A contractor looks after large yards, depots and campus roads, and wants the daily sweeping done without a driver. It needs an unmanned, battery-electric four-wheel chassis with a powered sweeper brush. The machine must push sand, leaves and light snow to whichever side the job asks for. It drives between sites with the brush raised, and carries tools or grit on its deck. It works outdoors all year, over patched asphalt and low steps, among people on foot. It travels on a small trailer with the brush fitted.

The contractor's own workshop will build it. This is a small sheet-metal and machine shop with two fitters and no budget for moulds or press tools. Its deburring tumbler takes pieces up to 300 mm long.

| Need | Target or limit |
|---|---|
| Volume | 30 a year |
| Materials and labour | at most €15,000 each |
| Trailer bed, brush fitted | 2,400 x 1,200 mm |
| Mass, empty | at most 260 kg |
| Load on deck | 150 kg |
| Travel speed | at least 15 km/h |
| Slope, fully loaded | climb and park on 15 % |
| Swept width, throwing sideways | at least 700 mm |
| Ground clearance under body | at least 100 mm |
| Clearance under raised brush | at least 50 mm |
| Supply | 48 V, at most 7.2 kW |
| Work on one charge | 4 h, sweeping half the time |
| Climate | -25 to +40 °C, rain |
| Emergency stop | ISO 13850; cuts drive and applies brakes without software |

The designer's answer:

**What the ground asks of the wheels**

With ballast, I budget 220 kg empty but size for 250, so 400 kg loaded. The hardest duty is turning on the spot, because fixed wheels must scrub. On dry asphalt each tyre slips diagonally, and about 0.72 of its grip opposes the drive: 0.72 x 0.8 x 980 N x 2 wheels x 0.225 m = 254 N m a side. A 15 % slope takes only 580 N in all.

**Where the brush goes**

A brush between the axles would shorten the machine. But a 450 mm brush, lifted 50 mm, pushes the deck above 500 mm and takes the room of battery and motors. Ahead of the wheels, it leaves the deck at 331 mm. The price is length: about 2,050 mm with the brush angled.

**One motor a side**

Four wheel motors need four controllers and four brakes, which the cost limit speaks against. One 3 kW gearmotor a side drives both its wheels by chain, so either tyre can use the whole torque. The 10:1 gearhead and 13 to 34 teeth make 26:1. The motor's 6 N m becomes 157 N m, about 144 after losses, with a 360 N m peak that covers the 254 of a short turn. At 6,000 rpm the tyres run at 19.5 km/h.

Each motor reaches 265 mm inward and the rails stand 390 mm apart, so the two can't lie end to end. I stagger them 141 mm, and their 120 mm bodies pass with 21 mm between. The chains then differ, at 96 and 74 links. Axles stay fixed, and an acetal shoe in a slotted rail tensions each chain. A circlip holds the shoe if heat eases its press fit.

Each C45 half-axle runs in two flange bearings. I estimate 1.3 kN on a front tyre with the broom raised. Scrubbing adds 0.73 kN sideways at 225 mm, so the hub keyway sees 222 N m, or about 180 MPa. Normalised C45 yields at about 305 MPa, but this stress reverses with every turn of the wheel, so fatigue at the keyway's notch must be worked out before release.

**A hull without moulds**

A moulded body would put a mould's price on 30 machines a year. Laser-cut, folded and welded S235 needs no tooling. Side walls and rails are 3 mm, because they carry bearings; belly and decks are 2 mm to save mass. In the hull, aluminium is kept for seal carriers, heat plates and the equipment tray. Edges too long for the tumbler are brushed or chamfered, which costs labour.

Foam gaskets, axle seals and a gutter under the hatch seam keep rain out. The lift works in an open well, welded off from the electrics. A fan draws filtered air from under the nose and past the battery and motors.

**Lifting and floating**

An unmanned machine must raise its own brush. I estimate 66 kg on the lift, 0.43 m ahead of its pivot: 278 N m. A spring stretched 56 mm pulls 200 + 15.8 x 56 = 1,085 N on a 165 mm arm and bears 179 N m. The castors carry the rest, about 380 N.

Raised, the spring gives only 83 N m. The actuator then pulls at most (278 - 83) / 0.092 = 2.1 kN of its 6 kN. Its screw locks itself, so the brush stays up without current. It pulls through a 35 mm slot, in which the broom can ride up over a bump.

The pivot lies 147 mm above the ground. The higher it is, the lower the step at which the castors dig in instead of riding up. How high a step they climb is still to be worked out and tried. The broom's 35 mm shank also rolls 9° each way in its sleeve, so an angled brush can lie level.

**Turning the brush while it angles**

The head has index holes at 16° left, straight and 16° right. A motor on the head would save gears, but the gearbox input points up the pivot axis, where the king pin stands. So the motor sits on the fixed beam. A chain and mitre gears turn a shaft inside the hollow king pin, and the head swings round it.

The 1 kW motor gives 6.4 N m at 1,500 rpm. The 5:1 worm gearbox makes that about 26 N m after losses at 300 rpm, and the bristle tips run at 7 m/s.

Driving the brush from one end would leave no gap in the middle, but needs a bearing arm at each end, which keeps the bristles off kerbs. I drive from the middle, with two overhung drums of twelve bought wafers each. Conical inner wafers lean over the gearbox and leave about 76 mm between their tips.

**What a snag may do**

I size the head for 1 kN at the end of the brush, 0.42 m from the pivot. That is 420 N m, or 4.7 kN on the index pin. At the drum's keyway, just outside the gearbox, the 25 mm brush shaft sees 1 kN x 0.37 m = 370 N m, or about 295 MPa. That is too close to the 305 MPa of normalised C45, so the shaft must be quenched and tempered, to about 430 MPa; the model doesn't call for that yet. Even that far off centre, the laden tyres could push about twice as hard, and the shaft would then bend. While sweeping, the control board must therefore limit the traction current so that both sides together push with at most 1 kN, or 225 N m at the wheels. This has yet to be programmed, with 580 N less down a 15 % slope, where the laden weight pushes too. In a turn on the spot they push against each other, so each may still use its 254 N m, or 1.13 kN. On a snag 1 m from the machine's middle, that makes at most 2 x 1.13 kN x 0.375 m / 1 m = 0.85 kN.

The limit doesn't soften a blow. At 1 m/s, 400 kg carry 200 J, which 1 kN takes up only over 200 mm, so a hard snag can still bend the shaft. The head needs a breakaway that yields first, or a sweeping speed worked out from what the shaft can absorb; neither is in the model yet. How fast it may sweep is then to be tested.

**Power, stopping and cables**

A 48 V, 50 Ah pack feeds everything through a 150 A fuse: 7.2 kW. A stop button in each side hatch works both channels of a safety relay, so nobody has to walk round the machine to reach one. The relay's contacts cut the contactor coil, lift relays, controller enables and brake supply. The brakes fall in with 4 N m x 26 = 105 N m a side.

Without ballast, a machine of 230 kg would brake at 0.41 g and tip at 0.48 g with the broom raised. One of 200 kg would brake at 0.47 g but tip on to its broom at about 0.35 g, because the 66 kg on the lift then have less weight behind them. So a steel bar of 60 x 70 x 560 mm hangs at the tail, 0.95 m behind the front axle. With its two hangers it weighs 20 kg, and it nearly doubles the moment that holds the rear wheels down.

Two plugged cables go to the broom. The motor cable hangs in a free bow, long enough for full lift and roll.

**Building and servicing**

The hull is welded and coated first. Axles, chain shoes, motors and chains follow, then the lift from below. Power units and the loaded tray go in from above, then the battery. The broom is built on the bench, pushed into its sleeve and pinned. Covers, ballast and wheels come last. A cover in each side bay opens onto the motor screws and pinions.

**Check against the brief**

- Volume: no piece needs its own mould or press tool, but whether two fitters can build 30 a year isn't shown; the hours for each machine must be worked out.
- Cost: not costed; parts and labour must be added up against the €15,000. Folded sheet and one motor a side serve it.
- Trailer: met, about 2,050 x 1,045 mm with the brush angled, on a bed of 2,400 x 1,200 mm.
- Mass: 220 kg budgeted with the ballast, perhaps 250; to be weighed.
- Deck load: 150 kg, spread over walls, rails and ribs; to be tested.
- Speed: 19.5 km/h by its gearing. A laden stop from 15 km/h, or 4.2 m/s, takes 410 x 4.2² / 2 / 930 = 4 m plus the reaction time; whether the scanners still to be added see that far is to be checked.
- Slope: met. Brakes hold 210 / 0.225 = 930 N and motors push 1,280 N, against 580 N, or 600 N if a larger pack brings it to 260 kg empty.
- Swept width: 790 mm at 16°, but the 76 mm strip in the middle is to be tested, with sand, leaves and light snow. The tyres are 916 mm across, so their outer edges run on unswept ground.
- Body clearance: met on unloaded tyres, 118 mm under the drain plugs against 100 mm. How far the tyres flatten under full load is to be measured; more than 18 mm would call for flatter plugs or firmer tyres.
- Raised brush: missed with the head left. I estimate 96 mm with the head right, 73 straight and only 19 left, because the free roll lets one end hang. The castors clear the ground by only about 40 to 50 mm.
- Supply: 48 V x 150 A is 7.2 kW, but a fuse lets short overloads pass. The controllers' current limits hold the sum: 2 x 55 A for traction, 30 A for the brush and 10 A for the converter make 150 A; to be tested.
- Four hours: missed at full brush load. The pack allows 2,400 Wh / 4 h = 600 W. The brush alone averages over 500 W, which leaves too little for driving and electronics. Lighter sweeping is to be tested.
- Climate: to be tested. The pack has a heater.
- Emergency stop: the circuit works without software; to be tested to ISO 13850. Empty, the brakes stop it at about 0.38 g if it weighs 250 kg and 0.43 g at 220. With the broom raised, I estimate that even the lighter machine tips only at about 0.6 g, thanks to the ballast; to be tested.
- People on foot: not covered yet. There is a stop button on each side, but both range sensors look backwards, and nothing looks out past the brush. Someone must watch it whenever it drives or sweeps.

**Still to be done**

None of this is in the model below yet. All four points hold up its release.

1. Add safety-rated scanners that see every way it drives and trip the safety relay. Limit its speed so that it stops within their view and its brakes bear the heat: from 19.5 km/h, 410 kg laden need about 6.5 m on the level but 18 m down a 15 % slope, where only 930 - 600 = 330 N is left to slow them.
2. Let the lift rise higher, until bristles and castors clear 50 mm with the head left. Work out the actuator's stroke and the room at the posts.
3. Enlarge the pack to last four hours at full brush load. Measure the draw first; beside the ballast, only 10 kg are left under the mass limit.
4. Call for a quenched and tempered brush shaft, and program the push limit for sweeping. Add a breakaway to the head, or work out a sweeping speed that the shaft can bear. Work out the fatigue of the half-axles at the hub keyway.

design.py (build123d, millimetres) builds the pieces and their assembly, and ends with product, the parts list, where each made piece names the folder of its shop programs. Its other words: bodies: what moves as one, the first standing still; joins: how the copies of a body hold; joints: a tree, each at 0 in the pose drawn; stops: copies that meet at the end of a range; loops: pins that close a linkage; couples: gears, screws, belts and cables; rolls: how it runs on the floor; springs: their two ends; cables: drawn only; order: each copy with the way it comes from, and how far; show: about six seconds of the product at work; along: threaded on before the wire is fixed; carries: the load of its use; yearly: how many are made in a year; spec: the ratings, loads, sizes and flows of such a product; drives: what moves each axis; tools: tool points with their payload. Part 1 of 6:

FILE: design.py
"""A skid-steered electric platform that pushes an angled rotary broom."""
import math

from build123d import *


def sin(a):
    return math.sin(math.radians(a))


def cos(a):
    return math.cos(math.radians(a))


def tan(a):
    return math.tan(math.radians(a))


def asin(v):
    return math.degrees(math.asin(v))


def facing(at, way, x=None):
    """A place whose z points this way."""
    return Plane(origin=at, x_dir=x, z_dir=way).location


def chain_centres(pitch, links, teeth_1, teeth_2):
    """The distance between two sprockets at which a chain of so many links is taut."""
    r1, r2 = (pitch / 2 / sin(180 / n) for n in (teeth_1, teeth_2))
    centres = links * pitch / 2
    for _ in range(20):
        lean = asin((r1 - r2) / centres)
        centres = pitch * (links - teeth_1 * (0.5 + lean / 180) - teeth_2 * (0.5 - lean / 180)) / 2 / cos(lean)
    return centres


def chain_phases(pitch, links, teeth_1, teeth_2, gap_1):
    """With a gap of the first sprocket at the angle gap_1: where the first pin lies, in pitches, and the angle of a gap of the second."""
    centres = chain_centres(pitch, links, teeth_1, teeth_2)
    lean = asin((pitch / 2 / sin(180 / teeth_1) - pitch / 2 / sin(180 / teeth_2)) / centres)
    first = (90 - lean - gap_1) * teeth_1 / 360 % 1
    return first, 90 - lean - (first - centres * cos(lean) / pitch) % 1 * 360 / teeth_2


BOTH = (1, -1)
UP, DOWN, FORWARD, BACK, LEFT, RIGHT = (0, 0, 1), (0, 0, -1), (1, 0, 0), (-1, 0, 0), (0, 1, 0), (0, -1, 0)
ON_FLOOR, HANGING = (Align.CENTER, Align.CENTER, Align.MIN), (Align.CENTER, Align.CENTER, Align.MAX)
FLIP = Rot(180, 0, 0)
SIDES = [Location(), Rot(0, 0, 180)]  # the right side is the left one turned round
PITCH = {3: 0.5, 4: 0.7, 5: 0.8, 6: 1, 8: 1.25, 10: 1.5, 12: 1.75}  # ISO coarse threads
CORE = {3: 2.5, 4: 3.3, 5: 4.2, 6: 5, 8: 6.8, 10: 8.5, 12: 10.2}  # tap drills
CLEAR = {3: 3.4, 4: 4.5, 5: 5.5, 6: 6.6, 8: 9, 10: 11}  # clearance holes
CLINCH = {4: (5.4, 7.9), 5: (6.4, 8.7)}  # self-clinching nuts: hole, body
RIVET_HOLE, RIVET_HEAD = 7, 10  # blind rivet nut M5
WELD_NUT = (17, 8, 12.5)  # DIN 929 M10: across, high, hole
KEYS = {4: (4, 2.5), 5: (5, 3), 6: (6, 3.5), 8: (7, 4)}  # DIN 6885 by width: height, depth in the shaft
E_CLIPS = {8: (16, 1), 9: (18.5, 1.1), 12: (23, 1.3)}  # DIN 6799 by groove: outside, thickness
CIRCLIPS = {20: (19, 1.2, 2.6, (3.5, 4), 3, 2), 40: (37.5, 1.75, 4.4, (5, 6), 5, 2.5)}  # DIN 471 by shaft: groove, thickness, band, lugs, gap, pliers' holes

# ---------------------------------------------------------------- wheels
TYRE_R, LUG_PITCHES = 225, 18
AXLE_X, AXLE_Z, WHEEL_Y = 387.5, TYRE_R, 375
RIM_SEAT_R, RIM_LIP_R, RIM_WELL_R, RIM_HALF, RIM_T = 101.5, 111, 82, 63, 3  # rim 8 x 5 inch
STUD_CIRCLE, STUD_ANGLE, HUB_PILOT = 100, 15, 56
STUDS = [Rot(0, 0, STUD_ANGLE + 90 * k) * Pos(STUD_CIRCLE / 2, 0) for k in range(4)]

# ---------------------------------------------------------------- hull
SKIN, WALL, PLATE = 2, 3, 6  # sheet thicknesses
EDGE_BREAK = 0.3  # cut edges are broken so much before they are coated; it isn't drawn
GASKET_SHEET, GASKET = 1.5, 1  # closed-cell foam, as cut and as squeezed down to the stops at the screws
HULL_Y, DECK_Y, FLANGE_Y, SCREW_Y = 278, 280, 252, 266
INNER_Y = HULL_Y - WALL
FLOOR_Z, DECK_Z, HATCH_Z = 125, 331, 352
PAN_Z, DECK_SEAT, HATCH_SEAT = FLOOR_Z + SKIN, DECK_Z - SKIN - GASKET, HATCH_Z - SKIN - GASKET
NOSE_X, CREASE_X, STEP_X, SEAM_X, STRIP_X, FRONT_X = -545, -455, 240, 394, 546, 570
NOSE_SLOPE, NOSE_LOW, NOSE_HIGH = 9, 246, 314
BELLY = [(NOSE_X + 2.5, NOSE_LOW), (-435, FLOOR_Z), (520, FLOOR_Z), (FRONT_X - WALL, 172)]  # both slopes
NOSE_DECK = Pos(CREASE_X, 0, DECK_Z - SKIN) * Rot(0, -NOSE_SLOPE, 0)  # the underside of the deck's sloping end
CHIN_SLOPE, NOSE_LIP = math.degrees(math.atan2(NOSE_LOW - FLOOR_Z, BELLY[1][0] - BELLY[0][0])), 21
CHIN = Pos(BELLY[0][0], 0, NOSE_LOW) * Rot(0, CHIN_SLOPE, 0) * FLIP  # the outside of the belly's rear slope, x down the slope
RAIL_Y, BULKHEAD_X, BULKHEAD_FLANGE, TRAY_Z, TRAY_T = 195, 140, 25, 267, 5
BAR_X, BAR_W, BAR_HALF, BAR_HOLES = (-420, 352), 25, FLANGE_Y - 0.2, ((0, 210, -210), (85, -85))
NOSE_WALL_X, NOSE_WALL_TOP = -470, [(-470, 296), (-431, DECK_SEAT - PLATE - 1.7)]  # the sealed room ends here, and the nose drains
GUTTER_X, GUTTER_Z, LEDGE_W = (SEAM_X - 10, SEAM_X + 14), HATCH_SEAT - 16, 9
RIB_X, RIB, RIB_HALF = (-150, 62), 16, 190
DECK_SCREWS = ([Pos(x, s * SCREW_Y, DECK_Z) for x in (-375, -185, 5, 195) for s in BOTH] + [Pos(BAR_X[0], y, DECK_Z) for y in BAR_HOLES[0]]
               + [NOSE_DECK * Pos(-48, s * SCREW_Y, SKIN) for s in BOTH])
PANEL_SCREWS = [Pos(BAR_X[1], y, HATCH_Z) for y in (*BAR_HOLES[1], SCREW_Y, -SCREW_Y)]
STEP_SCREWS = [facing((STEP_X, s * 258, DECK_Z + 9), BACK) for s in BOTH]
ACROSS = (-245, -80, 80, 245)
STRIP_SCREWS, LIP_SCREWS = [Pos(557, y, HATCH_Z) for y in ACROSS], [CHIN * Pos(12, y, SKIN) for y in ACROSS]
NOSE_SCREWS = [facing((NOSE_X, s * SCREW_Y, z), BACK) for s in BOTH for z in (NOSE_LOW + 14, NOSE_HIGH - 16)]
BALLAST, BALLAST_X, HANGER_Y, HANGER_T = (60, 2 * DECK_Y, 70), AXLE_X - 950, 263, 20  # holds the rear wheels down when it brakes with the broom raised
BALLAST_BOLTS = [facing((BALLAST_X - BALLAST[0] / 2, s * HANGER_Y, FLOOR_Z + z), BACK) for s in BOTH for z in (17, 53)]
RAIL_WINDOW = (188, 228, 56, 130)  # x each way, z, length, height
SOCKET_X, SOCKET_Z, SOCKET_HOLE, LEAD_Z, LEAD_HOLE = 62, 283, 22.5, 273, 12.5
STOP_LEAD = (28, 280)  # x and z, where the right stop button's lead passes the wall
BREATHERS = [facing((BULKHEAD_X + 19, s * 100, FLOOR_Z), DOWN) for s in BOTH]  # they drain the floor too

# ---------------------------------------------------------------- cooling air: in under the nose, past the battery and the motors, out into the lift's well
FAN_SIDE, FAN_DEPTH, FAN_BORE, FAN_PITCH, FILTER_T = 92, 25, 88, 82.5, 10  # axial fan 92 x 92 x 25
FAN_HOLES = [Pos(a * FAN_PITCH / 2, b * FAN_PITCH / 2) for a in BOTH for b in BOTH]
WELL_Y, WELL_T = 40, 4
FILTERS = [facing((NOSE_WALL_X, 0, 238), FORWARD, LEFT), *(facing((342, s * (WELL_Y + WELL_T), 250), (0, s, 0), FORWARD) for s in BOTH)]
FAN = FILTERS[0] * Pos(0, 0, FILTER_T)
FAN_SCREWS, FILTER_SCREWS = [FAN * hole * Pos(0, 0, FAN_DEPTH) for hole in FAN_HOLES], [place * hole * Pos(0, 0, FILTER_T) for place in FILTERS[1:] for hole in FAN_HOLES]

# ---------------------------------------------------------------- side bays, hatches, lamps and posts
BAY_Y, BAY_TOP, BAY_LOW, BAY_HALF = 356, 280, 190, 131
BAY_SLOPE, BAY_UNDERCUT, BAY_SPLAY, BAY_ROOF, BAY_BELLY = 32, 38, 23.5, 88, 94
ROOF = facing((0, BAY_Y, BAY_TOP), (0, sin(BAY_SLOPE), cos(BAY_SLOPE)), BACK)  # y runs up the slope
UNDERCUT = facing((0, BAY_Y, BAY_LOW), (0, sin(BAY_UNDERCUT), -cos(BAY_UNDERCUT)), FORWARD)  # y runs down the slope
BAY_SCREWS = ([facing((s * 116, BAY_Y, z), LEFT) for s in BOTH for z in (BAY_LOW + 13, BAY_TOP - 21)] + [ROOF * Pos(s * 122, 15) for s in BOTH]
              + [UNDERCUT * Pos(s * 124, 22) for s in BOTH])
HINGE_DROP, HINGE_PIN, HINGE_BLOCK, HINGE_EAR = 5, 3, 6, 10  # the hinge's axis lies under the skin
SEAM_FIXED, SEAM_HATCH, TAB_END, NOTCH_END = 7, 8.5, -3, -6.5  # measured from the hinge's axis toward the hatch
HATCH_SWING = 180 - math.degrees(math.atan2(HINGE_DROP, -NOTCH_END)) - asin(HINGE_DROP / math.hypot(HINGE_DROP, NOTCH_END))
BAY_HINGE_UP, BAY_TAB_X, BAY_TAB, BAY_LOCK_UP = 15, 80, 24, 66
BAY_SEAM = ROOF * Pos(0, BAY_HINGE_UP)
FRONT_SEAM, FRONT_TAB_Y, FRONT_TAB = facing((SEAM_X, 0, HATCH_Z), UP, RIGHT), 155, 44
LOCK_D, LOCK_DEPTH, LOCK_CAM, LOCK_CAM_T, LOCK_SQUARE, KEEPER_T, KEEPER_H = 16, 16, 28, 2, 7, 8, 10
CAM_POCKET, CAM_RECESS, CAM_POCKET_Z = (70, 18, 12), (62, 14, 9), 311
CAM_SCREW = Pos(0, 0, -LOCK_DEPTH - LOCK_CAM_T) * FLIP
BAY_LOCK, STOP_BUTTON = ROOF * Pos(0, BAY_LOCK_UP), ROOF * Pos(-98, 50)
FRONT_LOCKS = [facing((524, s * 172, HATCH_Z), UP, RIGHT) for s in BOTH]
MARKER_L, MARKER_W, MARKER_H, MARKER_SCREWS, MARKER_Z = 85, 25, 11, 60, 320
AMBER = [side * facing((0, BAY_Y, 250), LEFT, FORWARD) for side in SIDES] + [facing((FRONT_X, s * 234, MARKER_Z), FORWARD, LEFT) for s in BOTH]
RED = [side * facing((0, BAY_Y, 222), LEFT, FORWARD) for side in SIDES] + [facing((FRONT_X, s * 142, MARKER_Z), FORWARD, LEFT) for s in BOTH]
LAMP_L, LAMP_W, LAMP_EAR, LAMP_Z = 124, 30, 3, (NOSE_LOW + NOSE_HIGH) / 2
LAMPS = [facing((NOSE_X, s * 132, LAMP_Z), BACK, LEFT) for s in BOTH]
LAMP_STUDS = [lamp * Pos(s * 70, 0, -SKIN) * Rot(180, 0, 0) for lamp in LAMPS for s in BOTH]
SENSORS = [facing((NOSE_X, s * 228, LAMP_Z), BACK, LEFT) for s in BOTH]
POST_X, POST_Y = 517, 230
POSTS = [Pos(POST_X, s * POST_Y, HATCH_SEAT) for s in BOTH]
PAD_X = (POST_X - 36, STRIP_X - 8)
POST_D, POST_WALL, POST_TOP, POST_RIM, POST_DOME, POST_SCREW_Y = 57, 3, 229, 4, 3, 16
POST_SCREWS = [post * Pos(0, s * POST_SCREW_Y, -PLATE) * Rot(180, 0, 0) for post in POSTS for s in BOTH]
POST_TUBE_L, ANTENNA_STUD = POST_TOP - 2 * POST_RIM, 28
POST_FOOT = [(POST_D, 0, POST_RIM), (POST_D - 2 * POST_WALL - 0.1, POST_RIM, 20)]
POST_CAP = [(POST_D - 2 * POST_WALL - 0.1, -10, 0), (POST_D, 0, POST_RIM + POST_DOME / 2)]
POST_DOME_R = (POST_D ** 2 / 4 + POST_DOME ** 2) / 2 / POST_DOME
GPS = Pos(188, -237, DECK_Z)
GROMMET_Z, GROMMET_HOLE = 307, 12  # where its lead passes the rail
BEACON_MAGNET = (80, 40, 15)  # outside, inside, height
BRUSH_SOCKET, BEACON_SOCKET, PLUG_OUT = facing((FRONT_X, 62, 260), FORWARD, LEFT), facing((FRONT_X, 89, 294), FORWARD, LEFT), (0, 24, 22)
NOSE_GLAND = facing((NOSE_WALL_X - SKIN, 179, 275), BACK, LEFT)
GLAND_HOLES = [Rot(0, 0, a) * Pos(0, -3) for a in (-120, 0, 120)]  # its insert seals on three leads of 4

# ---------------------------------------------------------------- traction drive
CHAIN_08B, CHAIN_06B = (12.7, 8.51, 7.75, 11.8, 17), (9.525, 6.35, 5.72, 8.2, 13.5)  # ISO 606: pitch, roller, inner width, plate height, width
PINION_TEETH, WHEEL_TEETH, LINKS = 13, 34, (96, 74)
LONG_RUN, SHORT_RUN = (chain_centres(CHAIN_08B[0], n, PINION_TEETH, WHEEL_TEETH) for n in LINKS)
MOTOR_X = (SHORT_RUN ** 2 - LONG_RUN ** 2) / (4 * AXLE_X)
MOTOR_DROP = math.sqrt(LONG_RUN ** 2 - (AXLE_X - MOTOR_X) ** 2)
MOTOR_CIRCLE, MOTOR_SPIGOT = 100, 80
MOTOR_BOLTS = [Rot(0, 0, 45 + 90 * k) * Pos(MOTOR_CIRCLE / 2, 0) for k in range(4)]
PINION_Y, PINION_L, TOOTH_08B, SPROCKET_L = 201, 25, 7.2, 32
CHAIN_Y = [PINION_Y + k * PINION_L - TOOTH_08B / 2 for k in (1, 2)]
DRIVE_SIDES = [side * facing((0, 0, AXLE_Z), LEFT, FORWARD) for side in SIDES]  # z points outward, y down
MOTORS = [side * Pos(MOTOR_X, MOTOR_DROP) for side in DRIVE_SIDES]
SERVICE_WINDOW, SERVICE_COVER = 90, (112, 124, 6)  # in each bay, facing the gearmotor's screws and pinions
SERVICE_SCREWS = [Pos(a * 32, b * 53.5, HULL_Y + GASKET + SKIN) for a in BOTH for b in BOTH]
STATIONS = [side * Pos(s * AXLE_X, 0) for side in DRIVE_SIDES for s in BOTH]
RUN_ANGLE = [math.degrees(math.atan2(-MOTOR_DROP, s * AXLE_X - MOTOR_X)) for s in BOTH]
RUN_PHASE = [chain_phases(CHAIN_08B[0], n, PINION_TEETH, WHEEL_TEETH, -a) for n, a in zip(LINKS, RUN_ANGLE)]
WHEEL_TURN = [(a + phase[1]) % (360 / WHEEL_TEETH) for a, phase in zip(RUN_ANGLE, RUN_PHASE)]
AXLES = [station * Rot(0, 0, WHEEL_TURN[k % 2] + 180 * (k % 2 == 0)) for k, station in enumerate(STATIONS)]
SPROCKETS = [axle * Pos(0, 0, CHAIN_Y[k % 2]) * Rot(180 * (k % 2), 0, 0) for k, axle in enumerate(AXLES)]
PINIONS = [motor * Pos(0, 0, y) * Rot(180, 0, 0) for motor in MOTORS for y in CHAIN_Y]
TENSIONER_X, TENSIONER_SLOT, SHOE_D, SHOE_SEAT, BACKING = 256, (248, 302), 36, 20, (25, 80, 8)  # each shoe slides down its slot far enough to take up a whole pitch
SHOE_SPAN = (8, 60)
SHOE_GROOVE = (CIRCLIPS[SHOE_SEAT][0], SHOE_SPAN[1] + 0.3, SHOE_SPAN[1] + 0.4 + CIRCLIPS[SHOE_SEAT][1])  # a circlip keeps the shoe on when warmth has eased its fit
SHOE_POST = [(40, 0, SHOE_SPAN[0]), (SHOE_SEAT + 0.05, SHOE_SPAN[0], SHOE_GROOVE[1]), SHOE_GROOVE, (SHOE_SEAT + 0.05, SHOE_GROOVE[2], SHOE_SPAN[1] + 4)]
SHOE, SHOE_BORE = [(SHOE_D, *SHOE_SPAN)], [(SHOE_SEAT, *SHOE_SPAN)]


def shoe_height(run):
    """Over the gearmotor's axis, where the shoe bears on the upper run of a new chain."""
    small, large = (CHAIN_08B[0] / 2 / sin(180 / n) for n in (PINION_TEETH, WHEEL_TEETH))
    slope = asin(MOTOR_DROP / run) + asin((large - small) / run)
    return (small + (CHAIN_08B[3] + SHOE_D) / 2) / cos(slope) + (math.sqrt(run ** 2 - MOTOR_DROP ** 2) - AXLE_X + TENSIONER_X) * tan(slope)


TENSIONERS = [side * Pos(s * TENSIONER_X, MOTOR_DROP - shoe_height(run), RAIL_Y + WALL) for side in DRIVE_SIDES for s, run in zip(BOTH, (LONG_RUN, SHORT_RUN))]
UCF_SIDE, UCF_BOLTS, UCF_FLANGE, UCF_MIDDLE, UCF_RING = 95, 70, 14, 16, (1.7, 35.8)  # flange unit UCF205
UCF_HOLES = [Pos(a * UCF_BOLTS / 2, b * UCF_BOLTS / 2) for a in BOTH for b in BOTH]
CARRIER_T, AXLE_HOLE = 9, 46
OUTER_UNIT, INNER_UNIT = Pos(0, 0, HULL_Y + CARRIER_T), Pos(0, 0, RAIL_Y) * Rot(180, 0, 0)
HUB_Y, HUB_END, HUB_FLANGE = HULL_Y + CARRIER_T + UCF_RING[1], WHEEL_Y + 9, 10
AXLE = [(24.98, 158, RAIL_Y - UCF_RING[0]), (29.98, RAIL_Y - UCF_RING[0], HULL_Y + CARRIER_T + UCF_RING[0]), (24.98, HULL_Y + CARRIER_T + UCF_RING[0], HUB_END - 1)]
AXLE_FILLET = 1  # at the outer shoulder; the bearing ring's bore is chamfered as much
AXLE_TAP, END_TAP, CASE_TAP = (10, 24), (6, 13), (6, 11)  # blind threads: size, depth
AXLE_KEYS = [(29.98, sum(CHAIN_Y) / 2, 8, 28), (24.98, 353, 8, 45)]  # shaft, middle, width, length
HUB = [(48, HUB_Y, WHEEL_Y - HUB_FLANGE), (124, WHEEL_Y - HUB_FLANGE, WHEEL_Y), (HUB_PILOT - 0.2, WHEEL_Y, HUB_END)]
HUB_BORE = [(25, HUB_Y, HUB_END)]
SEAL_CARRIER, SEAL_SEAT = [(AXLE_HOLE - 0.3, -2.5, 0), (124, 0, CARRIER_T)], [(38, -2.5, CARRIER_T - 7), (47, CARRIER_T - 7, CARRIER_T)]  # seal 30 x 47 x 7

# ---------------------------------------------------------------- electrics
BATTERY_AT, BATTERY_SIZE, BATTERY_LUG_Y = Pos(-287, 0, PAN_Z + SKIN), (232, 300, 178), 178
STRAP_T, BATTERY_PAD, PAD_SQUEEZED = 4, (30, 280, 6), 4
STRAP_SCREWS = [BATTERY_AT * Pos(0, s * BATTERY_LUG_Y, BATTERY_SIZE[2] + PAD_SQUEEZED + STRAP_T) for s in BOTH]
TRAY_X, TRAY_HALF, TRAY_TOP = (-BULKHEAD_X - BULKHEAD_FLANGE, 221), 190, TRAY_Z + TRAY_T
TRAY_SCREWS = [Pos(a * 154, b * 180, TRAY_TOP) for a in BOTH for b in BOTH]
HEAT_PLATES, HEAT_SIZE = [Pos(340, s * 107, PAN_Z) for s in BOTH], (330, 100)
HEAT_SCREWS = [Pos(x, y, -SKIN) * Rot(180, 0, 0) for x in (-155, 28, 155) for y in (-40, 40)]
EAR_T, EAR_L = 3, 12
UNITS = {  # place, and length, width and height of the case between its two ears
    "Traction controller": ([plate * Pos(-66, 0, PLATE) for plate in HEAT_PLATES], (150, 92, 46)),
    "Brush controller": ([HEAT_PLATES[0] * Pos(94, 0, PLATE)], (104, 66, 42)),
    "Converter": ([HEAT_PLATES[1] * Pos(94, 0, PLATE)], (104, 66, 34)),
    "Main fuse": ([Pos(-84, -130, TRAY_TOP)], (84, 34, 24)),
    "Charge fuse": ([Pos(-70, -92, TRAY_TOP)], (40, 20, 14)),
    "Converter fuse": ([Pos(10, -86, TRAY_TOP)], (40, 20, 14)),
    "Contactor": ([Pos(18, -130, TRAY_TOP)], (64, 54, 30)),
    "Fuse box": ([Pos(180, -120, TRAY_TOP) * Rot(0, 0, 90)], (100, 56, 24)),
    "Busbar": ([Pos(110, -22, TRAY_TOP) * Rot(0, 0, 90)], (100, 24, 16)),
    "Computer": ([Pos(-62, 118, TRAY_TOP)], (120, 96, 36)),
    "Modem": ([Pos(-62, 12, TRAY_TOP)], (100, 66, 26)),
    "Safety relay": ([Pos(-70, -38, TRAY_TOP)], (100, 23, 44))}
SOCKET_DEPTH = 6
SOCKETS = {  # the keyed sockets in the power units' tops: x, y and the lead's diameter
    "Traction controller": {"plus": (2, -26, 7), "minus": (-22, 30, 7), "signal": (38, 0, 6), "phases": (-62, 10, 12), "hall": (-62, -14, 6)},
    "Brush controller": {"plus": (-34, 16, 6), "minus": (-34, -16, 6), "signal": (-4, 0, 6), "motor": (32, -14, 12)},
    "Converter": {"plus": (-14, 12, 4), "minus": (-34, 20, 4), "out": (14, 0, 6)}}
BOARD_AT, BOARD_SIZE, BOARD_T, STANDOFF = Pos(140, 98, TRAY_TOP), (160, 110), 1.6, 8
BOARD_PLUGS = {  # where each lead's keyed plug stands
    **{name: (64, y) for name, y in (("supply", -41), ("lift", -28), ("right drive", -16), ("brush drive", -6), ("left drive", 4), ("beacon", 16), ("front markers", 28))},
    **{name: (-62, y) for name, y in (("contactor", -40), ("right markers", -30), ("rear lamps", -20), ("right sensor", -10), ("left sensor", 0), ("computer", 12), ("left markers", 25), ("stop", 36))},
    "reset": (-58, 48), "fan": (-40, 17), "safety": (-14, -38), "right stop": (-46, -50)}
BOARD_HOLES = [(x, s * 50) for x in (-75, 0, 75) for s in BOTH]


def ears(size):
    return [Pos(s * (size[0] + EAR_L) / 2, 0, EAR_T) for s in BOTH]


def unit_screws(*names):
    return [place * ear for name in names for place in UNITS[name][0] for ear in ears(UNITS[name][1])]


ON_PLATES, ON_TRAY = list(UNITS)[:3], list(UNITS)[3:]

# ---------------------------------------------------------------- hitch and lift
NOSE_UP, BRUSH_ANGLE, ANGLE_LIMIT = 19, 16, 20
ROLL = asin(tan(NOSE_UP) * tan(BRUSH_ANGLE))  # the roll at which the angled brush lies level
HITCH = Pos(560, 0, 292) * Rot(0, -NOSE_UP, 0)  # x runs along the shank
BROOM = HITCH * Rot(-ROLL, 0, 0)
# The lift works in a well that is open below and welded off from the sealed room. Its pivot lies low, so that the castors ride up steps
LIFT_PIN, LIFT_STOP, CRANK_PIN, ANCHOR_PIN, FLOAT = (480, 147), (510, 225), (445, 240), (228, 188), 35
BALANCE_PINS = ((480, 320), (245, 247))  # on the cheeks and in the well
BALANCE_SPRING = (52, 7, 190)  # outside, wire, free length between the pins; it bears two thirds of the broom's moment
LIFT_RANGE, LIFT_OVERRUN = (-4.7, 13), 1.3  # the actuator's end switch opens this far short of the upper stop
PULL = Vector(CRANK_PIN) - Vector(ANCHOR_PIN)
PULL_ANGLE = math.degrees(math.atan2(PULL.Y, PULL.X))
STROKE = [((Vector(CRANK_PIN) - Vector(LIFT_PIN)).rotate(Axis.Z, a) + Vector(LIFT_PIN) - Vector(ANCHOR_PIN)).length - PULL.length for a in LIFT_RANGE[::-1]]
WELL_ROOF, WELL_MOUTH = [(GUTTER_X[0] + 6, GUTTER_Z), (224, 277), (194, PAN_Z + 0.4)], (196, 514)
WELL_GLAND = Pos(WELL_ROOF[1][0], 22, WELL_ROOF[1][1]) * Rot(0, -math.degrees(math.atan2(GUTTER_Z - WELL_ROOF[1][1], WELL_ROOF[0][0] - WELL_ROOF[1][0])), 0) * Pos(36, 0)
SHANK_D, SHANK_X, SOCKET_END, ROLL_PIN_X, ROLL_SLOT, ROLL_SLOT_W = 35, -72, 28, -30, 17.5, 10.4
SLEEVE_D, BUSH_FLANGE, LIFT_HOLE, PIN_D, EYE_HALF = 50, 3, 16, 11.9, 10.5
PORT_W, PORT_Z = SLEEVE_D + 8, 253  # the sleeve swings in this notch of the front wall
STRIP_NOTCH = (22, 38, 12)  # depth, width, corners: the raised shank stands in it
ROLL_LIMIT = asin(ROLL_SLOT / SLEEVE_D) - asin(9.9 / SLEEVE_D)
SLEEVE, SLEEVE_BORE = [(SLEEVE_D, SHANK_X, SOCKET_END)], [(SHANK_D, SHANK_X, SOCKET_END)]
TUBE_HALF = WELL_Y - BUSH_FLANGE - 0.5
PIVOT_TUBE, PIVOT_BORE = [(30, -TUBE_HALF, TUBE_HALF)], [(21.96, -TUBE_HALF, TUBE_HALF)]
ANCHOR_BOSS, ANCHOR_BORE = [(22, EYE_HALF, WELL_Y)], [(12.2, EYE_HALF, WELL_Y)]


def headed_pin(d, head, grip, groove):
    """A pin that hangs from its head at z = 0, with an E-clip's groove just past the grip."""
    end = -grip - E_CLIPS[groove][1] - 0.05
    return [(d, end - 4, end), (groove, end, -grip), (d, -grip, 0), (head, 0, 4)]


GRIPS = {"lift": 2 * (WELL_Y + WELL_T) + 0.5, "crank": SLEEVE_D + 2 * PLATE + 0.5, "roll": SLEEVE_D + 0.5}
LIFT_PIN_STEPS, ANCHOR_PIN_STEPS = headed_pin(15.92, 24, GRIPS["lift"], 12), headed_pin(PIN_D, 18, GRIPS["lift"], 9)
CRANK_PIN_STEPS, ROLL_PIN_STEPS = headed_pin(PIN_D, 18, GRIPS["crank"], 9), headed_pin(9.9, 18, GRIPS["roll"], 8)

# ---------------------------------------------------------------- broom frame, measured along the shank
CHANNEL_X, CHANNEL_HALF, CHANNEL_T, CHANNEL_IN = (106, 144), 100, 4, 41
HITCH_BAR, HITCH_BAR_R, HITCH_PIN = (25, 150, 40), 4.5, (125, 18)
HITCH_BAR_X = CHANNEL_X[1] - CHANNEL_T - HITCH_BAR[0]
CHANNEL_TOP = CHANNEL_IN / 2 + CHANNEL_T
SHANK = [(SHANK_D - 0.3, SHANK_X, HITCH_BAR_X)]
SHANK_BEVEL = 8  # the weld to the hitch bar fills it, since the channel leaves no room for a fillet
BEAM_X, BEAM_PLATE = CHANNEL_X[1] + PLATE, (62, -24, 30)  # half its width, bottom, top: the beam is welded to it all round
HITCH_BOLTS = [facing((BEAM_X, s * 45, 0), FORWARD) for s in BOTH]
PIVOT_X, INPUT_Z, CASE, CASE_Z, LID_T = 387, 112, 72, (78, 146), 4
CASE_BORE, INPUT_BORE, INPUT_BORE_DEPTH, LID_SCREW, INPUT_SCREW = 48, 44, 30, 28, 19
BEAM, BEAM_WALL, BEAM_SLOPE = 40, 2.5, 28
BEAM_L = (PIVOT_X - CASE / 2 - BEAM_X) / cos(BEAM_SLOPE)
BEAM_AT = Pos(BEAM_X, 0, INPUT_Z - BEAM_L * sin(BEAM_SLOPE)) * Rot(0, -BEAM_SLOPE, 0)
BEAM_VENT = facing((30, 0, -BEAM / 2), DOWN)
PIVOT = Pos(PIVOT_X, 0, 0)
INPUT = PIVOT * facing((0, 0, INPUT_Z), LEFT, FORWARD)  # z runs out along the input shaft
HOOD_Z, THRUST_T, PIVOT_PLATE_T = 25, 6, 10
PLATE_Z = HOOD_Z + THRUST_T
FLANGE_Z = PLATE_Z + PIVOT_PLATE_T
FLANGE_SIZE = (96, 116)
FLANGE_BOLTS = [Pos(a * 36, b * 46, FLANGE_Z + PIVOT_PLATE_T) for a in BOTH for b in BOTH]
LID_BOLTS = [Pos(a * LID_SCREW, b * LID_SCREW, CASE_Z[1] + LID_T) for a in BOTH for b in BOTH]
INDEX_R, INDEX_LIFT, INDEX_BOX, INDEX_TOP, STOP_R = 90, 14, (40, 70, 3, 32), 114, 64
INDEX_WEB, INDEX_BOX_HOLES, HANDLE_Z, HANDLE_THREAD, STOP_PIN = (30, 40, 2), (10.2, 21), 128, 8, (12, 23)
INDEX_SHOULDER = INDEX_TOP - INDEX_BOX[2] - INDEX_LIFT
INDEX_HOLE = 14
INDEX_PIN = [(INDEX_HOLE - 0.1, 16, FLANGE_Z), (20, FLANGE_Z, FLANGE_Z + 4), (11.9, FLANGE_Z + 4, INDEX_SHOULDER), (9.9, INDEX_SHOULDER, HANDLE_Z - 6), (6.2, HANDLE_Z - 6, HANDLE_Z - 3.5),
             (HANDLE_THREAD, HANDLE_Z - 3.5, HANDLE_Z + 5)]
INDEX_HANDLE = [(12, -28, 28)]
INDEX_SPRING = (19, 2, INDEX_TOP - INDEX_BOX[2] - FLANGE_Z - 4, 85)  # outside, wire, fitted and free length

# ---------------------------------------------------------------- brush drive
MITRE_MODULE, MITRE_TEETH, MITRE_FACE, MITRE_BACK, MITRE_FRONT = 2, 20, 9, 37, 15
BEARING_6002, BEARING_SEAT = (15, 32, 9), 31.98  # the seat is N7
IDLER_PLATE_Y, IDLER_PLATE_T, IDLER_PILOT = 101, 6, 40
INPUT_END, INPUT_SPROCKET_L, TOOTH_06B = IDLER_PLATE_Y + IDLER_PLATE_T, 22, 5.3
INPUT_SEATS = (MITRE_BACK + 1 + BEARING_6002[2], INPUT_END - BEARING_6002[2])
INPUT_HOUSING = [(INPUT_BORE - 0.04, CASE / 2 - 4, CASE / 2), (68, CASE / 2, IDLER_PLATE_Y), (IDLER_PILOT - 0.2, IDLER_PLATE_Y, INPUT_END)]
INPUT_HOUSING_BORE = [(36, CASE / 2 - 4, MITRE_BACK + 1), (BEARING_SEAT, MITRE_BACK + 1, INPUT_SEATS[0]), (28, *INPUT_SEATS), (BEARING_SEAT, INPUT_SEATS[1], INPUT_END)]
INPUT_TIP = INPUT_END + 1 + INPUT_SPROCKET_L
INPUT_SHAFT = [(15, MITRE_FRONT + 0.5, INPUT_SEATS[0]), (19, *INPUT_SEATS), (15, INPUT_SEATS[1], INPUT_TIP - 0.5)]
INPUT_KEYS = [(15, 27, 5, 16), (15, INPUT_TIP - 12, 5, 16)]
INPUT_SCREWS = [Pos(a * INPUT_SCREW, b * INPUT_SCREW, INPUT_END) for a in BOTH for b in BOTH]
INPUT_TEETH, MOTOR_TEETH, IDLER_TEETH, BRUSH_LINKS = 17, 17, 15, 58
BRUSH_CHAIN_Y, BRUSH_RUN = INPUT_TIP - TOOTH_06B / 2, chain_centres(CHAIN_06B[0], BRUSH_LINKS, INPUT_TEETH, MOTOR_TEETH)
MOTOR_D, MOTOR_FOOT, MOTOR_PLATE_T, MOTOR_Y = 107, 59, 4, (-66, -48, 72, 110)
INPUT_ON_BEAM = (BEAM_AT.inverse() * INPUT).position
MOTOR_RISE = BEAM / 2 + MOTOR_PLATE_T + MOTOR_FOOT
MOTOR_AT = BEAM_AT * Pos(INPUT_ON_BEAM.X - math.sqrt(BRUSH_RUN ** 2 - (MOTOR_RISE - INPUT_ON_BEAM.Z) ** 2), 0, MOTOR_RISE)
MOTOR_LEAD_Y, MOTOR_LEAD_BOW = -38, (-140, 0, 30)  # from the motor's middle: its lead enters the back of the can beside the end cover, after a bow through this point
FOOT_BOLTS, MOTOR_SLIDE = [Pos(a * 63, b * 40, 3 - MOTOR_FOOT) for a in BOTH for b in BOTH], (-6, 2)
BRUSH_RUN_ANGLE = math.degrees(math.atan2(INPUT_Z - MOTOR_AT.position.Z, MOTOR_AT.position.X - PIVOT_X))
BRUSH_PHASE = chain_phases(CHAIN_06B[0], BRUSH_LINKS, INPUT_TEETH, MOTOR_TEETH, -BRUSH_RUN_ANGLE)
MOTOR_SHAFT = INPUT * Rot(0, 0, BRUSH_RUN_ANGLE) * Pos(BRUSH_RUN, 0) * Rot(0, 0, BRUSH_PHASE[1])
GUARD_Y, GUARD_DEPTH, GUARD_LOW = 155, 54, 68  # its side clears the left post at the end of the roll
GUARD_EDGE = [(473, 100), (431, 219), (348, 298), (28, 241), (29, 222)]  # the corners that the flange runs round
GUARD_SIDE = Plane.XZ.offset(-GUARD_Y)
GUARD_ALONG = (Vector(GUARD_EDGE[1]) - Vector(GUARD_EDGE[0])).normalized()
GUARD_OUT = Vector(GUARD_ALONG.Y, -GUARD_ALONG.X)
GUARD_BOLTS = [facing((p.X, 128, p.Y), (GUARD_OUT.X, 0, GUARD_OUT.Y)) for s in (25, 92) for p in [Vector(GUARD_EDGE[0]) + GUARD_ALONG * s + GUARD_OUT * 2 * SKIN]]
STAY_BOLT, STAY_Z = facing((250, GUARD_Y, 86), LEFT), 52  # ahead of the motor
LEVER_PIVOT, LEVER_LEAN, LEVER_SWING, LEVER_L, LEVER_W = (346, 181), 12, 90, 278, 20
LEVER = facing((LEVER_PIVOT[0], 0, LEVER_PIVOT[1]), LEFT, (-sin(LEVER_LEAN), 0, cos(LEVER_LEAN)))  # x runs up the lever
ARM_Y, ARM_T, LEVER_Y, IDLER_R, LEVER_ROD_R, SPRING_Y = INPUT_END + 0.5, 5, GUARD_Y + 2, 71, 41, 84
LEVER_ROD = (8, LEVER_Y + ARM_T + 2 - ARM_Y)
SPRING_ANCHOR = facing((415, 0, LEVER_PIVOT[1]), LEFT)
LEVER_GROOVE = E_CLIPS[9][1] + 0.05
LEVER_CLIPS = (IDLER_PLATE_Y - 0.3 - LEVER_GROOVE, LEVER_Y - 0.1 - LEVER_GROOVE, LEVER_Y + ARM_T + 0.2)
LEVER_MARKS = [LEVER_CLIPS[0] - 4, *(y + k * LEVER_GROOVE for y in LEVER_CLIPS for k in (0, 1)), LEVER_CLIPS[-1] + 5]
LEVER_SHAFT = [(9 if k % 2 else 11.9, *span) for k, span in enumerate(zip(LEVER_MARKS, LEVER_MARKS[1:]))]
IDLER_Y = (BRUSH_CHAIN_Y - 4.5, BRUSH_CHAIN_Y + 4.5)
HOOK_GROOVE = [(9.9, SPRING_Y - 6, SPRING_Y - 1.5), (7, SPRING_Y - 1.5, SPRING_Y + 1.5)]
IDLER_PIN = [*HOOK_GROOVE, (9.9, SPRING_Y + 1.5, IDLER_Y[1] + 0.3), (8, IDLER_Y[1] + 0.3, IDLER_Y[1] + 1.35), (9.9, IDLER_Y[1] + 1.35, IDLER_Y[1] + 5)]
SPRING_PIN = [*HOOK_GROOVE, (9.9, SPRING_Y + 1.5, INPUT_END)]
IDLER_PHASE = 21  # as it stands, its teeth fall between the rollers when the lever is thrown
SPRING_ENDS = [(LEVER * Pos(IDLER_R, 0, SPRING_Y)).position, (SPRING_ANCHOR * Pos(0, 0, SPRING_Y)).position]
LEVER_SPRING = (19, 2, 88)  # outside, wire, free length between the pins

# ---------------------------------------------------------------- broom head, measured from the pivot
HEAD = BROOM * PIVOT * Rot(0, 0, -BRUSH_ANGLE)
HOOD_T, HOOD_HALF, HOOD_SLOPE, HOOD_FRONT = 1.5, 466, 45, 160
HOOD_BACK, HOOD_CREASE, SKIRT_END = -80, 187, (-189, -145)
SLOPE = Pos(HOOD_CREASE, 0, HOOD_Z) * Rot(0, HOOD_SLOPE, 0)  # the outside of the hood's front, x down the slope
HOOD_CARRIER_T = 8
CARRIER_Z = HOOD_Z - HOOD_T - HOOD_CARRIER_T
HOOD_SCREW_X = (-54, 160)
HANDLE_STRIP = (34, 410, 3)
HOOD_SCREWS = [Pos(HOOD_SCREW_X[0], s * y, HOOD_Z) for y in (55, 160, 420) for s in BOTH]
HANDLE_SCREWS = [Pos(HOOD_SCREW_X[1], y, HOOD_Z + HANDLE_STRIP[2]) for y in (-152, 0, 152)]
INDEX_HOLES = [Rot(0, 0, k * BRUSH_ANGLE) * Pos(INDEX_R, 0, HOOD_Z) for k in (-1, 0, 1)]
FLAP_T, FLAP_SCREW_X, FLAP_LOW, FLAP_STRIP = 2, HOOD_FRONT - 18, (306, -305), (24, 4)
FLAP_SCREWS = [SLOPE * Pos(FLAP_SCREW_X, y) for y in (-436, -218, 0, 218, 436)]
GRAB_D, GRAB_WALL, GRAB_R, GRAB_X, GRAB_HALF, GRAB_Z = 22, 2, 42, HOOD_SCREW_X[1], 186, (10, 88)
BEACON = SLOPE * Pos(70, 0)
BRUSH_X, BRUSH_Z, BRUSH_R = 50, -223, 225
BRUSH = facing((BRUSH_X, 0, BRUSH_Z), LEFT, FORWARD)
HALVES = [BRUSH, BRUSH * Rot(180, 0, 0)]
WORM_FACE, WORM_HALF, WORM_FLANGE_T, FOOT_T = BRUSH_Z + 80, 46, 8, 10  # worm gearbox of size 050: centres 50, 92 wide, bore 25
WORM_FLANGE, WORM_SPIGOT, WORM_CIRCLE = 105, 70, 85  # IEC 71 B14, with M6 and a shaft of 14
WORM_HOLES = [Rot(0, 0, 45 + 90 * k) * Pos(WORM_CIRCLE / 2, 0, WORM_FACE) for k in range(4)]
# The neck is spigoted into the bevel case and bears the driven gear. It runs on down as a king pin, on which the head's column turns in two bushes
KING_PIN_D, PIVOT_BUSH, COLUMN_D, COLUMN_END_D = 40, (44, 53, 24, 2), 56, 54  # the bush: outside, flange, length under it, its thickness
COLUMN_LOW, COLUMN_TOP, BEARING_TOP = WORM_FACE + 28, PLATE_Z - PIVOT_BUSH[3] - 0.5, INPUT_Z - MITRE_BACK - 1
CIRCLIP_Z, DRIVE_SEAT = COLUMN_LOW - PIVOT_BUSH[3] - 1, BEARING_TOP - BEARING_6002[2]
NECK = [(KING_PIN_D - 0.05, CIRCLIP_Z - 6, CIRCLIP_Z - 1.85), (CIRCLIPS[KING_PIN_D][0], CIRCLIP_Z - 1.85, CIRCLIP_Z), (KING_PIN_D - 0.05, CIRCLIP_Z, FLANGE_Z), (56, FLANGE_Z, FLANGE_Z + PIVOT_PLATE_T),
        (62, FLANGE_Z + PIVOT_PLATE_T, CASE_Z[0]), (CASE_BORE - 0.04, CASE_Z[0], CASE_Z[0] + 4)]
NECK_BORE = [(26, NECK[0][1], DRIVE_SEAT), (BEARING_SEAT, DRIVE_SEAT, BEARING_TOP), (38, BEARING_TOP, NECK[-1][2])]
COLUMN = [(COLUMN_END_D, COLUMN_LOW, COLUMN_LOW + 6), (COLUMN_D, COLUMN_LOW + 6, CARRIER_Z), (COLUMN_END_D, CARRIER_Z, COLUMN_TOP)]
COLUMN_BORE = [(PIVOT_BUSH[0] - 0.04, COLUMN_LOW, COLUMN_TOP)]
COLUMN_FOOT = [(WORM_SPIGOT - 0.05, WORM_FACE - 3, WORM_FACE), (WORM_FLANGE, WORM_FACE, WORM_FACE + FOOT_T), (68, WORM_FACE + FOOT_T, COLUMN[0][2])]
COLUMN_FOOT_BORE = [(60, WORM_FACE - 3, COLUMN_LOW), (COLUMN_END_D + 0.05, COLUMN_LOW, COLUMN[0][2])]
DRIVE_SHAFT = [(13.98, WORM_FACE - 34, WORM_FACE - 3), (18, WORM_FACE - 3, DRIVE_SEAT), (15, DRIVE_SEAT, INPUT_Z - MITRE_FRONT - 0.5)]
DRIVE_KEYS = [(13.98, WORM_FACE - 20, 5, 20), (15, INPUT_Z - 27, 5, 16)]
DRUM_D, DRUM_WALL, DRUM_Y, DRUM_PLATE_T, DRIVE_BAR = 120, 2, (57, 410), (4, 8), (8, 6)  # for wafers of bore 120
WAFERS, WAFER_W = 12, 30
DISC_Y, DISC_D, DISC_T, DISC_BOLT = DRUM_Y[0] + WAFERS * WAFER_W, 135, 3, 23
BRUSH_SHAFT_HALF, DRUM_END_Y, DRUM_WASHER_T = 396, 397, 4
BRUSH_KEYS = [(25, 0, 8, 70), *((25, s * (WORM_HALF + 20), 8, 32) for s in BOTH)]
DRUM_HUB, DRUM_HUB_BORE = [(50, WORM_HALF, WORM_HALF + 40)], [(25.04, WORM_HALF, WORM_HALF + 40)]
DISC_BOLTS = [Pos(0, s * DISC_BOLT, DISC_Y + DISC_T) for s in BOTH]
SPINE, SPINE_Z, LEG, LEG_X, LEG_SLOPE, LEG_L = (30, 40, 2), -66, (30, 30, 2), -237, 22, 168
SPINE_END, SPINE_NOSE = LEG_X - LEG[0] / 2, -20
CASTOR_Y, CASTOR_SLEEVE_Z, CASTOR_TRAIL, CASTOR_DROP, CASTOR_R, STEM_L = 150, (-165, -95), 35, 78, 50, 200
STEM_D, STEM_LEAN, STEM_SLOT, CASTOR_RANGE = 20, 20, (8.2, 3), (-30, 28)  # the clamp bolt stands in the slot, so the stem can neither turn nor drop out
CASTOR_SLEEVE, CASTOR_SLEEVE_BORE = [(36, *CASTOR_SLEEVE_Z)], [(STEM_D + 0.2, *CASTOR_SLEEVE_Z)]
CASTOR_X, CLAMP_Z = SPINE_END - CASTOR_SLEEVE[0][0] / 2, -150
CASTOR_FOOT, CASTOR_FOOT_T, CASTOR_AHEAD = Rot(0, STEM_LEAN, 0), 8, 28  # the stem leans with the head; its foot lies level, so the castor swivels upright
SWIVEL = CASTOR_FOOT * Pos(CASTOR_AHEAD, 0, -CASTOR_FOOT_T)
CASTOR_AXLE = SWIVEL * facing((-CASTOR_TRAIL, 0, -CASTOR_DROP), LEFT)
CASTOR_Z = (CASTOR_R - (HEAD * Pos(CASTOR_X, 0) * CASTOR_AXLE).position.Z) / HEAD.z_axis.direction.Z  # set so that the wheels stand on the ground
STEM_SLOT_Z, STEM_SLOT_L = CLAMP_Z - CASTOR_Z - sum(CASTOR_RANGE) / 2, CASTOR_RANGE[1] - CASTOR_RANGE[0] + 8
CASTORS = [HEAD * Pos(CASTOR_X, s * CASTOR_Y, CASTOR_Z) for s in BOTH]


# ---------------------------------------------------------------- nuts in sheet
def behind(screws, stack):
    return [screw * Pos(0, 0, -stack) * FLIP for screw in screws]


def on_side(s, screws, axis="Y", beyond=FLANGE_Y):
    return [screw for screw in screws if s * getattr(screw.position, axis) > beyond]


SLOPE_SCREWS, LOCK_SCREWS = DECK_SCREWS[-2:], DECK_SCREWS[4:6]  # over the bays' locks there is no room for a rivet nut
EDGE_SCREWS, BAR_SCREWS = DECK_SCREWS[:4] + DECK_SCREWS[6:8], DECK_SCREWS[8:11] + PANEL_SCREWS[:2]
MARKER_FEET = [[marker * Pos(s * MARKER_SCREWS / 2, 0) for marker in (AMBER[k], RED[k]) for s in BOTH] for k in range(4)]
WALLS = ["Left wall-1", "Right wall-1"]
RIVET_NUTS = {**{wall: [screw * Pos(0, 0, -SKIN - GASKET) for screw in on_side(s, EDGE_SCREWS + PANEL_SCREWS) + [motor * screw for screw in SERVICE_SCREWS]] for wall, s, motor in zip(WALLS, BOTH, MOTORS)},
              "Front wall-1": [screw * Pos(0, 0, -SKIN - GASKET) for screw in STRIP_SCREWS]}
CLINCH_NUTS = {**{wall: behind(on_side(s, SLOPE_SCREWS + NOSE_SCREWS), SKIN + WALL) + behind(on_side(s, LOCK_SCREWS), SKIN + GASKET + WALL) for wall, s in zip(WALLS, BOTH)},
               **{f"Bulkhead-{k + 1}": behind(on_side(s, TRAY_SCREWS, "X", 0), TRAY_T + WALL) for k, s in enumerate(BOTH)},
               **{f"{name}-{k + 1}": [side * nut for nut in behind(on_side(s, BAY_SCREWS, "X", 0), SKIN + WALL)] for name, s in zip(("Bay cheek", "Mirrored bay cheek"), BOTH) for k, side in enumerate(SIDES)},
               "Belly-1": behind(LIP_SCREWS, 2 * SKIN)}
MARKER_NUTS = {**{f"Bay shell-{k + 1}": behind(MARKER_FEET[k], SKIN) for k in (0, 1)}, "Front wall-1": behind(MARKER_FEET[2] + MARKER_FEET[3], WALL)}
FAN_NUTS = {"Nose wall-1": behind(FAN_SCREWS, FAN_DEPTH + FILTER_T + SKIN)}
WELD_NUTS = {sheet: [station * face * hole for station in STATIONS[2 * k:2 * k + 2] for hole in UCF_HOLES]
             for k in (0, 1) for sheet, face in ((WALLS[k], Pos(0, 0, INNER_Y) * FLIP), (f"Rail-{k + 1}", Pos(0, 0, RAIL_Y + WALL)))}


# ================================================================ features
def rounded(points):
    """A face through corners (x, y) or (x, y, radius)."""
    corners = []
    for before, here, after in zip(points[-1:] + points[:-1], points, points[1:] + points[:1]):
        p, r = Vector(*here[:2]), here[2] if len(here) > 2 else 0
        u, v = (Vector(*before[:2]) - p).normalized(), (Vector(*after[:2]) - p).normalized()
        half = math.acos(max(-1, min(1, u.dot(v)))) / 2
        corners.append((p + u * r / math.tan(half), p + (u + v).normalized() * (r / math.sin(half) - r), p + v * r / math.tan(half)) if r else (p,))
    edges = []
    for here, after in zip(corners, corners[1:] + corners[:1]):
        if len(here) == 3:
            edges.append(Edge.make_three_point_arc(*here))
        if (after[0] - here[-1]).length > 1e-6:
            edges.append(Edge.make_line(here[-1], after[0]))
    face = Face(Wire(edges))
    return face if face.normal_at().Z > 0 else -face

def beside(points, by):
    """The line that runs this far to the left of a line of points."""
    ways = [(Vector(*b) - Vector(*a)).normalized() for a, b in zip(points, points[1:])]
    lefts = [Vector(-w.Y, w.X) for w in ways]
    moved = [Vector(*p) + (m + n) * (by / (1 + m.dot(n))) for p, m, n in zip(points, lefts[:1] + lefts, lefts + lefts[-1:])]
    return [(p.X, p.Y) for p in moved]


def folded(points, t, r=None):
    """The section of a folded sheet that lies to the left of the points; r is the inside radius, one thickness if left out."""
    r, near, far = r or t, list(points), beside(points, t)
    for k in range(1, len(points) - 1):
        a, b, c = (Vector(*p) for p in points[k - 1:k + 2])
        left = (b - a).cross(c - b).Z > 0
        near[k], far[k] = (*near[k], r + t * left), (*far[k], r + t * (not left))
    return rounded(near + far[::-1])


def bend(on, a, b, angle, t):
    """Adds a bend, one thickness inside, along the edge a-b of the sheet on that plane; gives the flange's plane, x from b to a."""
    a, b = on.from_local_coords(Vector(a)), on.from_local_coords(Vector(b))
    edge, up = (b - a).normalized(), on.z_dir
    axis = Axis(a + up * 2 * t, -edge) if angle > 0 else Axis(a - up * t, edge)
    add(Solid.revolve(Face(Wire.make_polygon([a, b, b + up * t, a + up * t])), abs(angle), axis))
    turn = Axis((0, 0, 0), axis.direction)
    return Plane(axis.position + (b - axis.position).rotate(turn, abs(angle)), -edge, up.rotate(turn, abs(angle)))


def flange(on, a, b, angle, width, t):
    """Adds a bend and a flat of that width; gives the flat's plane."""
    flat = bend(on, a, b, angle, t)
    add(Solid.make_box((Vector(b) - Vector(a)).length, width, t, flat))
    return flat


def drill(places, d, depth):
    """Holes that go down from each place; one at a screw's own diameter is tapped."""
    with Locations(*places):
        Cylinder(d / 2, depth, align=HANGING, mode=Mode.SUBTRACT)


def blind_depth(d, depth):
    return depth + math.ceil(2 * PITCH[d])


def tap_blind(places, d, depth):
    """Blind tapped holes, with the tap drill's run-out and point."""
    r, end = CORE[d] / 2, blind_depth(d, depth)
    section = Plane.XZ * rounded([(0, 0), (d / 2, 0), (d / 2, -depth), (r, -depth), (r, -end), (0, -end - r / tan(59))])
    with Locations(*places):
        add(Solid.revolve(section, 360, Axis.Z), mode=Mode.SUBTRACT)


def contour(steps, inside=False, edge=0.5):
    """The (diameter, z) corners of a turned outside or bore of (diameter, from, to) steps, with its edges chamfered, but not at grooves."""
    way, points = -1 if inside else 1, []
    sizes = [d * way for d, _, _ in steps]
    groove = [0 < k < len(steps) - 1 and sizes[k] < min(sizes[k - 1], sizes[k + 1]) and steps[k][2] - steps[k][1] < 4 for k in range(len(steps))]
    for k, (d, low, high) in enumerate(steps):
        broken = [not 0 <= n < len(steps) or (sizes[n] < sizes[k] - 2.5 * edge and not groove[n]) for n in (k - 1, k + 1)]
        points += [(d - 2 * edge * way, low), (d, low + edge)] if broken[0] else [(d, low)]
        points += [(d, high - edge), (d - 2 * edge * way, high)] if broken[1] else [(d, high)]
    return points


def bevelled(steps, bevel):
    """The contour of an outside whose upper end is bevelled for a weld."""
    d, _, end = steps[-1]
    return [*contour(steps)[:-2], (d, end - bevel), (d - 2 * bevel, end)]


def half_section(outside, bore=None):
    inner = contour(bore, True)[::-1] if bore else [(0, outside[-1][2]), (0, outside[0][1])]
    return Plane.XZ * rounded([(d / 2, z) for d, z in contour(outside) + inner])


def key_place(shaft, middle, width, length):
    """Where a key lies on the floor of its keyway, on the shaft's +x side."""
    return facing((shaft / 2 - KEYS[width][1], 0, middle), FORWARD, UP)


def shaft_keyways(keys):
    for key in keys:
        with BuildSketch(Plane(key_place(*key))) as slot:
            SlotOverall(key[3], key[2])
        extrude(slot.sketch, amount=10, mode=Mode.SUBTRACT)


def keyway_top(bore, width):
    return bore / 2 + KEYS[width][0] - KEYS[width][1] + 0.3


def hub_keyway(bore, width):
    Box(keyway_top(bore, width), width, 1000, align=(Align.MIN, Align.CENTER, Align.CENTER), mode=Mode.SUBTRACT)


def ring(outside, inside, low, high, mode=Mode.ADD):
    add(Solid.revolve(Plane.XZ * rounded([(inside / 2, low), (outside / 2, low), (outside / 2, high), (inside / 2, high)]), 360, Axis.Z), mode=mode)


def turned(outside, bore=None):
    with BuildPart() as piece:
        revolve(half_section(outside, bore), Axis.Z)
    return piece.part


def box_tube(section, low, high, start=0, end=0):
    """Box tube (width, height, wall) along x, its ends cut at these angles."""
    w, h, wall = section
    with BuildPart() as tube:
        with BuildSketch(Plane.YZ.offset(low - h)):
            RectangleRounded(w, h, 2 * wall)
            RectangleRounded(w - 2 * wall, h - 2 * wall, wall, mode=Mode.SUBTRACT)
        extrude(amount=high - low + 2 * h)
        split(bisect_by=Plane((low, 0, 0), z_dir=(cos(start), 0, -sin(start))))
        split(bisect_by=Plane((high, 0, 0), z_dir=(-cos(end), 0, sin(end))))
    return tube.part


def washer(outside, inside, t):
    with BuildPart() as piece:
        ring(outside, inside, 0, t)
    return piece.part


# ================================================================ hull
def bearing_holes(at):
    with Locations(at):
        Circle(AXLE_HOLE / 2, mode=Mode.SUBTRACT)
        with Locations(*UCF_HOLES):
            Circle(WELD_NUT[2] / 2, mode=Mode.SUBTRACT)


def air_slots(place, length, columns, rows, depth):
    """Slots 10 wide along x, in the face whose outward side is +z."""
    with BuildSketch(Plane(place)) as slots:
        with GridLocations(length + 8, 15, columns, rows):
            SlotOverall(length, 10)
    extrude(slots.sketch, amount=-depth, mode=Mode.SUBTRACT)


def gutter_notch():
    with Locations((sum(GUTTER_X) / 2, GUTTER_Z)):
        Rectangle(GUTTER_X[1] - GUTTER_X[0] + 0.4, 20, align=(Align.CENTER, Align.MIN), mode=Mode.SUBTRACT)


def pan_height(x):
    """Of the inside of the belly's rear slope."""
    (x0, z0), (x1, z1) = beside(BELLY, SKIN)[:2]
    return z0 + (x - x0) * (z1 - z0) / (x1 - x0)


def side_wall(motor_x, holes):
    """The left wall, with a window at its motor and holes (x, z, diameter) into its bay. Its bend reliefs are welded shut with the hull."""
    side, inset = Plane.XZ.offset(-HULL_Y), 2 * WALL
    deck, hatch, nose = DECK_SEAT - inset, HATCH_SEAT - inset, NOSE_X + SKIN + inset
    slope = [(p.X, p.Z) for x in (-4, -78) for p in [(NOSE_DECK * Pos(x, 0, -inset)).position]]
    step, front = STEP_X + SKIN + PLATE, STRIP_X - 10
    with BuildPart() as wall:
        with BuildSketch(side):
            add(rounded([(nose, NOSE_LOW - 6), (*BELLY[1], 4), (*BELLY[2], 4), (FRONT_X, BELLY[3][1] + 3), (FRONT_X, HATCH_SEAT), (front + 4, HATCH_SEAT), (front + 4, hatch - 3), (front, hatch - 3),
                         (front, hatch), (step, hatch), (step, DECK_SEAT), (STEP_X - 4, DECK_SEAT), (STEP_X - 4, deck - 3), (STEP_X - 8, deck - 3), (STEP_X - 8, deck),
                         (CREASE_X + 4, deck), *slope, (nose, NOSE_HIGH - 8)]))
            for s in BOTH:
                bearing_holes((s * AXLE_X, AXLE_Z))
            gutter_notch()
            with Locations((motor_x, AXLE_Z - MOTOR_DROP)):
                RectangleRounded(SERVICE_WINDOW, SERVICE_WINDOW, 10, mode=Mode.SUBTRACT)
                with Locations(*((screw.position.X, screw.position.Y) for screw in SERVICE_SCREWS)):
                    Circle(RIVET_HOLE / 2, mode=Mode.SUBTRACT)
            for x, z, d in [(0, LEAD_Z, LEAD_HOLE), *holes]:
                with Locations((x, z)):
                    Circle(d / 2, mode=Mode.SUBTRACT)
            cam = (BAY_LOCK * Pos(0, 0, -LOCK_DEPTH)).position
            with Locations((0, cam.Z + (cam.Y - INNER_Y) * tan(BAY_SLOPE) + 0.2)):  # the hatch's cam catches in this slot
                Rectangle(56, 8, align=(Align.CENTER, Align.MAX), mode=Mode.SUBTRACT)
        extrude(amount=WALL)
        for a, b in (((front, hatch), (GUTTER_X[1] + 0.2, hatch)), ((GUTTER_X[0] - 0.2, hatch), (step + 2, hatch)),
                     ((STEP_X - 8, deck), (CREASE_X + 4, deck)), slope, ((nose, NOSE_HIGH - 8), (nose, NOSE_LOW + 5))):
            flange(side, a, b, 90, HULL_Y - FLANGE_Y - inset, WALL)
        drill(on_side(1, EDGE_SCREWS + PANEL_SCREWS), RIVET_HOLE, 8)
        drill(on_side(1, SLOPE_SCREWS + LOCK_SCREWS + NOSE_SCREWS), CLINCH[5][0], 8)
    return wall.part


def make_left_wall():
    return side_wall(MOTOR_X, [(s * SOCKET_X, SOCKET_Z, LEAD_HOLE) for s in BOTH])


def make_right_wall():
    with BuildPart() as wall:
        mirror(side_wall(-MOTOR_X, [*((s * SOCKET_X, SOCKET_Z, SOCKET_HOLE) for s in BOTH), (*STOP_LEAD, LEAD_HOLE)]), Plane.XZ)
    return wall.part
